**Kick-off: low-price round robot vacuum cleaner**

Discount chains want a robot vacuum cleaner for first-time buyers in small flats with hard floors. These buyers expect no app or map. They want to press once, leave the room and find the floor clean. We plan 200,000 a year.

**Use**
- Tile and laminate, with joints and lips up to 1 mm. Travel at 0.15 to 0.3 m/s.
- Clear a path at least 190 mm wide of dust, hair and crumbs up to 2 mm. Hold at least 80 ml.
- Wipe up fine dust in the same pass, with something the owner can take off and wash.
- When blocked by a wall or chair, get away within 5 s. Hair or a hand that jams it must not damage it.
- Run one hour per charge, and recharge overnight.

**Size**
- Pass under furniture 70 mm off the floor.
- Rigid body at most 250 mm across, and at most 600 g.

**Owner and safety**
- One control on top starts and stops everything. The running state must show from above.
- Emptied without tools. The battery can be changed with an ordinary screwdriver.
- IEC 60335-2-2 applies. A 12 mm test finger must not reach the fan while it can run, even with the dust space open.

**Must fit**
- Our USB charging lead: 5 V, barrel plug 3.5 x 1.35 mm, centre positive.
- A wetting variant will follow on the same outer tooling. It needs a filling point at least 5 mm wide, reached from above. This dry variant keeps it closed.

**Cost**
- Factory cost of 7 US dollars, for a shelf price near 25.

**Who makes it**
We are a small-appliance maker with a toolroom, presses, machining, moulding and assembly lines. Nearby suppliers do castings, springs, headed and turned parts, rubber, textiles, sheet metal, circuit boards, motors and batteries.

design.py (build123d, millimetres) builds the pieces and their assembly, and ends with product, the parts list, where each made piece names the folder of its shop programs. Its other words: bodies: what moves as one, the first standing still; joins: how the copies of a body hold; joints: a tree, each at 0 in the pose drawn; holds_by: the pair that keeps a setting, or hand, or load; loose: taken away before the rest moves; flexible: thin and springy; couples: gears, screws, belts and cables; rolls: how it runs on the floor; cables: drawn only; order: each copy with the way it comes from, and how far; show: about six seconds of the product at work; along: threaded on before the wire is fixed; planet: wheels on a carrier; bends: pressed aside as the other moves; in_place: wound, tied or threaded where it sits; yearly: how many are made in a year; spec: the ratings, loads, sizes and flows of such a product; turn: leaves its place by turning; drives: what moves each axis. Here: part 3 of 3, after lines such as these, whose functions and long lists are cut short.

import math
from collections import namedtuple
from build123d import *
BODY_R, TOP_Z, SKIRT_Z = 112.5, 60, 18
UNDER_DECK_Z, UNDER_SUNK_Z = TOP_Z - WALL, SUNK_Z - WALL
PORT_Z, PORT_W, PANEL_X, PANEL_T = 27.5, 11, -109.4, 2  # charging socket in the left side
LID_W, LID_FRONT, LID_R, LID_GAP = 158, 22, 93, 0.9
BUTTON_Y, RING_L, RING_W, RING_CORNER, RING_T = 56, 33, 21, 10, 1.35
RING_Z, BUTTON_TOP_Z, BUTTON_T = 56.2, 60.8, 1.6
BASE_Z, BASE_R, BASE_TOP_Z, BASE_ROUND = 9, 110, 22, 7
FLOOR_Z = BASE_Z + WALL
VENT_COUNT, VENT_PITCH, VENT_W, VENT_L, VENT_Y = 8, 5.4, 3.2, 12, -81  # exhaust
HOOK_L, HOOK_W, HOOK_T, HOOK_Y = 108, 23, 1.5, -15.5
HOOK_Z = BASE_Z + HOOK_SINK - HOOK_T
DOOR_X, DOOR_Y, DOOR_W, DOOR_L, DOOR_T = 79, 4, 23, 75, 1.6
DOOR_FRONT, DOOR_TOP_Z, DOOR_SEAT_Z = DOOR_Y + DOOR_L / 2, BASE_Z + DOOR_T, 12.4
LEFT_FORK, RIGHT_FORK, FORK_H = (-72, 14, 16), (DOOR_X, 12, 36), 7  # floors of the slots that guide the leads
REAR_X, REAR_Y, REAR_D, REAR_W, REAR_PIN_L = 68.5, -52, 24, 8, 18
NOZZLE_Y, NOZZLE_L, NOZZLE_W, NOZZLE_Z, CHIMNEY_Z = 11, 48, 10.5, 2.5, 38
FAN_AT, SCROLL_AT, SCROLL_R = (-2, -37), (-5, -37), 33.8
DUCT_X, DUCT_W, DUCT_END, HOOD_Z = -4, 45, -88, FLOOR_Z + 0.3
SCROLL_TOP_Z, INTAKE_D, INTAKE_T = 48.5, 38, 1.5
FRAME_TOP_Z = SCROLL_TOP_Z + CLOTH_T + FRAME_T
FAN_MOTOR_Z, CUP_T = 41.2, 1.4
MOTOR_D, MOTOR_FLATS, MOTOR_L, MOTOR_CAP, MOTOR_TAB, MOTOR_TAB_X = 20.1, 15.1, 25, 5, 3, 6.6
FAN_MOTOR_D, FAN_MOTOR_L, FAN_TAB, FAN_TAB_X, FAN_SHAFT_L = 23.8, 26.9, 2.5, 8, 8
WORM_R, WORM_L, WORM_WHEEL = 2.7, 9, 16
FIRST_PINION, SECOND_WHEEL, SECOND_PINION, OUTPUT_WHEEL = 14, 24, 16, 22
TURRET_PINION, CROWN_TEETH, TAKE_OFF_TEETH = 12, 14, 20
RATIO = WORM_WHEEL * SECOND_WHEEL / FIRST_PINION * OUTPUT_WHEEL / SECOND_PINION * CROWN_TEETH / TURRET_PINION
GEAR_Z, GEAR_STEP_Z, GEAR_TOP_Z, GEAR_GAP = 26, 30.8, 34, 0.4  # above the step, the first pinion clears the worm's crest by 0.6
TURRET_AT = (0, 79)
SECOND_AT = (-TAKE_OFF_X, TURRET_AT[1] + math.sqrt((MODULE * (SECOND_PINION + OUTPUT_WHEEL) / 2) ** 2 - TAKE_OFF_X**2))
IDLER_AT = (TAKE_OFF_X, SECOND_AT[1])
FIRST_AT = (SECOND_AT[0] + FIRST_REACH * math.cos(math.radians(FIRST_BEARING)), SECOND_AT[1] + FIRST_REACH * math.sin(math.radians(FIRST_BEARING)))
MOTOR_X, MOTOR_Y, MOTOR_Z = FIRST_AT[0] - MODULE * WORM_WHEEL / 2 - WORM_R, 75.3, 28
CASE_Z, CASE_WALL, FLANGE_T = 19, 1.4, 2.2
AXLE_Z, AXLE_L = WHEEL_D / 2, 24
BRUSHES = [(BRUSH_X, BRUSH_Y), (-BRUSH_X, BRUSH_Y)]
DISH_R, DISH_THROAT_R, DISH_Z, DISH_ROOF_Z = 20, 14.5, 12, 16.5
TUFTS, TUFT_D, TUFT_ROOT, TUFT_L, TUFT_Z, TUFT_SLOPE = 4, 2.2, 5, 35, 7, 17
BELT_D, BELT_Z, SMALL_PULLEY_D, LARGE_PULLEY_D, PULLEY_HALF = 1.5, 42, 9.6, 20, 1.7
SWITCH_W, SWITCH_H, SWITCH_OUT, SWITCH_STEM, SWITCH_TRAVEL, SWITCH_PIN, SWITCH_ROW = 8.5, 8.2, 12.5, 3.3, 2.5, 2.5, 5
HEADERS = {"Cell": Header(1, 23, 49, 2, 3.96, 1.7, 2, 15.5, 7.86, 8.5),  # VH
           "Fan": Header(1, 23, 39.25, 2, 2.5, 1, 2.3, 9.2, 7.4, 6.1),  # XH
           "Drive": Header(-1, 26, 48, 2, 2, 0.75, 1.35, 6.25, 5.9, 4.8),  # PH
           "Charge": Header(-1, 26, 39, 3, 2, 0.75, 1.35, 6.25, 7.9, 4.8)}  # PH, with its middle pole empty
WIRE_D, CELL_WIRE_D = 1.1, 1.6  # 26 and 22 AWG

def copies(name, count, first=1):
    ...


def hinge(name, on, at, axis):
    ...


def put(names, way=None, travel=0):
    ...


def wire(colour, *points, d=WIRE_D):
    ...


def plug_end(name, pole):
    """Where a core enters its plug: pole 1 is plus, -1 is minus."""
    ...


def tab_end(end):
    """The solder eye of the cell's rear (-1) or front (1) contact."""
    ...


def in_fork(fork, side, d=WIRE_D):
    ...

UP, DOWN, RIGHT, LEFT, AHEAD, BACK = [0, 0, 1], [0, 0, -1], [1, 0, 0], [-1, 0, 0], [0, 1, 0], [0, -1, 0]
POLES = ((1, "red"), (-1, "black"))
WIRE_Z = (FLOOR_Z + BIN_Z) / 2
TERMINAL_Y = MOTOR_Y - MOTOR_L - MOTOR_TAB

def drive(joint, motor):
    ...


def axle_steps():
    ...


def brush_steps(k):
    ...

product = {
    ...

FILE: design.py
    "joins": [
        ["Lid-1", "Top shell-1", "snap"], ["Deck plug-1", "Top shell-1", "press"],
        ["Light pipe-1", "Button-1", "press"], ["Button-1", "Switch stem-1", "press"], ["Switch-1", "Board-1", "solder"],
        *[[f"{name} header-1", "Board-1", "solder"] for name in HEADERS],
        *[[f"{name} plug-1", f"{name} header-1", "press"] for name in HEADERS],  # friction locks
        ["Cell pad-1", "Base-1", "glue"], ["Cell ribbon-1", "Base-1", "glue"], ["Hook strip-1", "Base-1", "glue"], ["Filter gasket-1", "Filter frame-1", "glue"],  # self-adhesive
        ["Filter cloth-1", "Filter frame-1", "weld"], ["Plus contact-1", "Base-1", "snap"], ["Minus contact-1", "Base-1", "snap"],
        ["Fan motor-1", "Fan plate-1", "press"], ["Impeller-1", "Fan motor shaft-1", "press"], ["Worm-1", "Drive motor shaft-1", "press"], ["Gear pin-1", "Gear case-1", "press"],
        ["Cluster gear-1", "Take-off shaft-1", "press"], ["Take-off pulley-1", "Take-off shaft-1", "press"],
        ["Slip clutch-1", "Turret shaft-1", "press"], ["Turret pinion-1", "Turret shaft-1", "press"], ["Turret cover-1", "Turret-1", "snap"], ["Crown gear-1", "Axle-1", "press"],
        *[join for k in (1, 2) for join in ([f"Wheel hub-{k}", "Axle-1", "press"], [f"Tyre-{k}", f"Wheel hub-{k}", "press"],
                                            [f"Wheel pin-{k}", "Base-1", "snap"], [f"Brush hub-{k}", f"Brush pulley-{k}", "snap"])],
        *[[tuft, f"Brush hub-{k // TUFTS + 1}", "press"] for k, tuft in enumerate(copies("Brush tuft", 2 * TUFTS))],  # each on a wire anchor that bites in the hole
    ],
    "joints": [
        hinge("worm", "frame", (MOTOR_X, MOTOR_Y, MOTOR_Z), AHEAD),
        hinge("worm wheel", "frame", (*FIRST_AT, GEAR_STEP_Z), UP),
        hinge("take-off", "frame", (*SECOND_AT, GEAR_STEP_Z), UP),
        hinge("idler", "frame", (*IDLER_AT, BELT_Z), UP),
        hinge("output gear", "frame", (*TURRET_AT, GEAR_Z), UP),
        hinge("turret swivel", "frame", (*TURRET_AT, CASE_Z), UP),  # the shaft's torque swings it when the wheels are blocked
        hinge("turret shaft", "turret swivel", (*TURRET_AT, CASE_Z), UP),
        hinge("drive wheels", "turret swivel", (*TURRET_AT, AXLE_Z), LEFT),
        hinge("right brush", "frame", (*BRUSHES[0], DISH_ROOF_Z), UP),
        hinge("left brush", "frame", (*BRUSHES[1], DISH_ROOF_Z), DOWN),
        hinge("fan", "frame", (*FAN_AT, FAN_MOTOR_Z), UP),
        hinge("right rear wheel", "frame", (REAR_X, REAR_Y, REAR_D / 2), LEFT),
        hinge("left rear wheel", "frame", (-REAR_X, REAR_Y, REAR_D / 2), LEFT),
        {"name": "button", "type": "slide", "on": "frame", "moves": "button", "at": [0, BUTTON_Y, BUTTON_TOP_Z], "axis": DOWN, "range": [0, SWITCH_TRAVEL], "holds_by": ["Switch-1", "Switch stem-1"]},
        # the cloth clings to the hook tape and is peeled off
        {"name": "mop", "type": "slide", "on": "frame", "moves": "mop", "at": [0, HOOK_Y, HOOK_Z], "axis": DOWN, "range": [0, 20], "loose": True, "holds_by": ["Mop cloth-1", "Hook strip-1"]},
    ],
    "couples": [
        {"follows": "worm wheel", "drive": "worm", "ratio": 1 / WORM_WHEEL, "between": ["Worm wheel-1", "Worm-1"]},
        {"follows": "take-off", "drive": "worm wheel", "ratio": -FIRST_PINION / SECOND_WHEEL, "between": ["Cluster gear-1", "Worm wheel-1"]},
        {"follows": "output gear", "drive": "take-off", "ratio": -SECOND_PINION / OUTPUT_WHEEL, "between": ["Output gear-1", "Cluster gear-1"]},
        {"follows": "turret shaft", "drive": "output gear", "ratio": 1, "friction": True, "planet": True, "between": ["Slip clutch-1", "Output gear-1"]},
        {"follows": "drive wheels", "drive": "turret shaft", "ratio": TURRET_PINION / CROWN_TEETH, "between": ["Crown gear-1", "Turret pinion-1"]},
        {"follows": "idler", "drive": "take-off", "ratio": -1, "between": ["Idler pulley-1", "Take-off pulley-1"]},
        {"follows": "right brush", "drive": "idler", "between": ["Idler pulley-1", "Brush pulley-1"], "belt": "Belt-1"},
        {"follows": "left brush", "drive": "take-off", "between": ["Take-off pulley-1", "Brush pulley-2"], "belt": "Belt-2"},
    ],
    "bends": [["Slip clutch-1", "Output gear-1"]],
    # The worm turns wheels, turret and both brushes with 0.4 mN m, and 0.9 for the moment at a wall; the fan runs at 1.2 mN m and 9600 rpm
    "drives": [drive("worm", "Drive motor"), drive("fan", "Fan motor")],
    "rolls": {"along": AHEAD, "wheels": [["drive wheels", *copies("Tyre", 2)], ["right rear wheel", "Rear wheel-1"], ["left rear wheel", "Rear wheel-2"]], "driven_by": "drive wheels"},
    # Rail BAT: 3.7 V from the cell through J1 (10 A) and a 2 A polyfuse; 1 A running, up to 3.6 A for the moment of starting.
    #   Fan motor on J3 (3 A), 0.58 A; jammed it draws 1.8 to 2.4 A, and trips its polyfuse (holds 0.75 A, trips at 1.5).
    #   Drive motor on J4 (2 A), 0.35 A; jammed it draws 1.2 to 1.6 A, and trips its polyfuse (holds 0.5 A, trips at 1).
    #   MOSFETs Q1 and Q3 switch them; the button's switch SW1 lifts their gates and is the stop.
    # Rail VIN: 5 V, 0.45 A from the charging socket through J2 (2 A), a 0.75 A polyfuse and Q4 to charger U1; Q2 holds the motors off
    #   while it is there. Q4 shuts above 6 V, so a wrong adapter of up to 18 V draws no more than 3 mA.
    "cables": [
        wire("red", (tab_end(-1), (0, 1, 0.1)), (in_fork(RIGHT_FORK, 0, CELL_WIRE_D), AHEAD), ((70, 30, 44), (-1, 1, 0.5)), plug_end("Cell", 1), d=CELL_WIRE_D),
        wire("black", (tab_end(1), (-1, 0, 0.5)), ((62, 44, 48), (-1, 0.4, 0.5)), plug_end("Cell", -1), d=CELL_WIRE_D),
        *[wire(colour, ((FAN_AT[0] + pole * FAN_TAB_X, FAN_AT[1] + 1, WIRE_Z), AHEAD), ((20 + pole, -12 - pole, WIRE_Z), (1, 1, 0)), ((42 + pole, 20, WIRE_Z), (0.2, 1, 0)),
               ((45 + pole, 32, 26), (0, 0.3, 1)), ((44 + pole, 38 - pole, 42), (-0.2, 0.1, 1)), plug_end("Fan", pole)) for pole, colour in POLES],
        *[wire(colour, ((MOTOR_X - pole * MOTOR_TAB_X, TERMINAL_Y, MOTOR_Z), BACK), ((-35, 40 + pole, 29), (-1, 0, 0.2)), ((-44, 46 + pole, 40), (-0.1, 0.3, 1)),
               plug_end("Drive", pole)) for pole, colour in POLES],
        *[wire(colour, ((PANEL_X + 17, 1.3 * (pole - 1), PORT_Z), RIGHT), ((-79 - pole, 2 + pole, 22), (1, 0.6, -0.6)), (in_fork(LEFT_FORK, -pole), AHEAD),
               ((-60 - pole, 31 + pole, 33), (0.7, 0.5, 1)), plug_end("Charge", pole)) for pole, colour in POLES],
    ],
    "order": [
        {"group": "axle", "steps": axle_steps()},
        {"group": "turret shaft", "steps": [put("Turret shaft-1"), put("Turret pinion-1", DOWN, 6)]},
        {"group": "take-off shaft", "steps": [put("Take-off shaft-1"), put("Cluster gear-1", DOWN, 15)]},
        {"group": "drive motor", "steps": [put(["Drive motor-1", "Drive motor shaft-1"]), put("Worm-1", AHEAD, 10)]},
        {"group": "gearbox", "steps": [
            put("Gear case-1"), put("Turret-1", DOWN, 12), put("@turret shaft", DOWN, 34), put("Output gear-1", UP, 12), put("Slip clutch-1", UP, 12), put("@axle", DOWN, 15), put("Turret cover-1", DOWN, 10),
            put("Gear pin-1", UP, 12), put("@drive motor", UP, 18), put("Worm wheel-1", UP, 12), put("@take-off shaft", UP, 16), put("Gear cover-1", UP, 18), put(copies("Cover screw", 3), UP, 25),
            put("Take-off pulley-1", UP, 10), put("Idler pulley-1", UP, 10), put("Idler washer-1", UP, 5), put("Idler screw-1", UP, 12)]},
        {"group": "fan", "steps": [put("Fan plate-1"), put(["Fan motor-1", "Fan motor shaft-1"], DOWN, 40), put("Impeller-1", UP, 18)]},
        *[{"group": f"rear wheel {k}", "steps": [put(f"Rear wheel-{k}"), put(f"Wheel pin-{k}", RIGHT, 18)]} for k in (1, 2)],
        *[{"group": f"brush {k}", "steps": brush_steps(k)} for k in (1, 2)],
        {"group": "button", "steps": [put("Button-1"), put("Light pipe-1", DOWN, 8)]},
        {"group": "board", "steps": [put("Board-1"), put(["Switch-1", "Switch stem-1"], UP, 6), put([f"{name} header-1" for name in HEADERS], UP, 6), put("@button", UP, 8)]},
        {"group": "filter", "steps": [put("Filter frame-1"), put("Filter cloth-1", DOWN, 5), put("Filter gasket-1", UP, 8)]},
        put("Base-1"), put("@rear wheel 1", DOWN, 25), put("@rear wheel 2", DOWN, 25),
        put("@gearbox", UP, 50), put(copies("Gearbox screw", 3), UP, 35), put("@fan", UP, 40), put(copies("Fan screw", 3), UP, 40),
        put(["Charging socket-1", "Socket contacts-1", "Socket nut-1"], UP, 30),  # with its nut slack, which is then tightened
        put(["Plus contact-1", "Minus contact-1"], DOWN, 34),
        put(copies("Brush pulley", 2), UP, 45),
        {"put": copies("Belt", 2), "in_place": "wound"},  # endless, and stretched over the pulleys' rims
        put("@board", UP, 20), put(copies("Board screw", 3), UP, 25), put("Light ring-1", UP, 18),
        put(["Cell plug-1", "Fan plug-1"], RIGHT, 9), put(["Drive plug-1", "Charge plug-1"], LEFT, 8),
        put("Dust bin-1", UP, 50), put(copies("Bin screw", 3), DOWN, 55), put("Top shell-1", UP, 45), put(copies("Shell screw", 7), DOWN, 55), put("Deck plug-1", UP, 10),
        put("Cell pad-1", DOWN, 32), {"put": ["Cell ribbon-1"], "in_place": "wound"}, put("Battery cell-1", DOWN, 32),
        {"put": ["Battery door-1"], "turn": {"at": [DOOR_X, DOOR_FRONT, FLOOR_Z - 0.5], "axis": RIGHT, "angle": 6}, "path": [[0, -2.05, -0.2], [0, 0, -15]]},
        put("Door screw-1", DOWN, 22), put("@filter", UP, 15),
        {"put": ["Lid-1"], "turn": {"at": [0, LID_FRONT + 1, UNDER_DECK_Z], "axis": LEFT, "angle": 8}, "path": [[0, -3, 0.3], [0, 0, 15]]},
        put("Hook strip-1", DOWN, 12), put("Mop cloth-1", DOWN, 12), put("@brush 1", DOWN, 20), put("@brush 2", DOWN, 20),
    ],
    "show": [
        {"move": {"button": SWITCH_TRAVEL}, "seconds": 0.4},
        {"move": {"button": 1.5}, "light": True, "seconds": 0.3},
        {"move": {"worm": 360 * RATIO * 5, "fan": 7200}, "seconds": 2.5, "steady": True},
        {"move": {"turret swivel": 360, "worm": 360 * RATIO * 5.8, "fan": 10800}, "seconds": 1.3, "steady": True},
        {"move": {"worm": 360 * RATIO * 9, "fan": 15120}, "seconds": 1.6, "steady": True},
    ],
    "spec": {"size": [2 * BODY_R, 2 * BODY_R, TOP_Z], "grams": 500,
             "volts": 3.7, "watts": 4.1, "run_hours": 1,
             # one stream of about 1.7 l/s: from the nozzle to the filter, through its cloth, and on by the fan to the vents
             "flows": [{"of": "air", "in": [0, NOZZLE_Y, NOZZLE_Z + 1], "out": [45, -37, SCROLL_TOP_Z - 2]},
                       {"of": "air", "in": [45, -37, FRAME_TOP_Z + 2], "out": [DUCT_X + VENT_PITCH / 2, VENT_Y, BASE_Z + 1]}]},
}
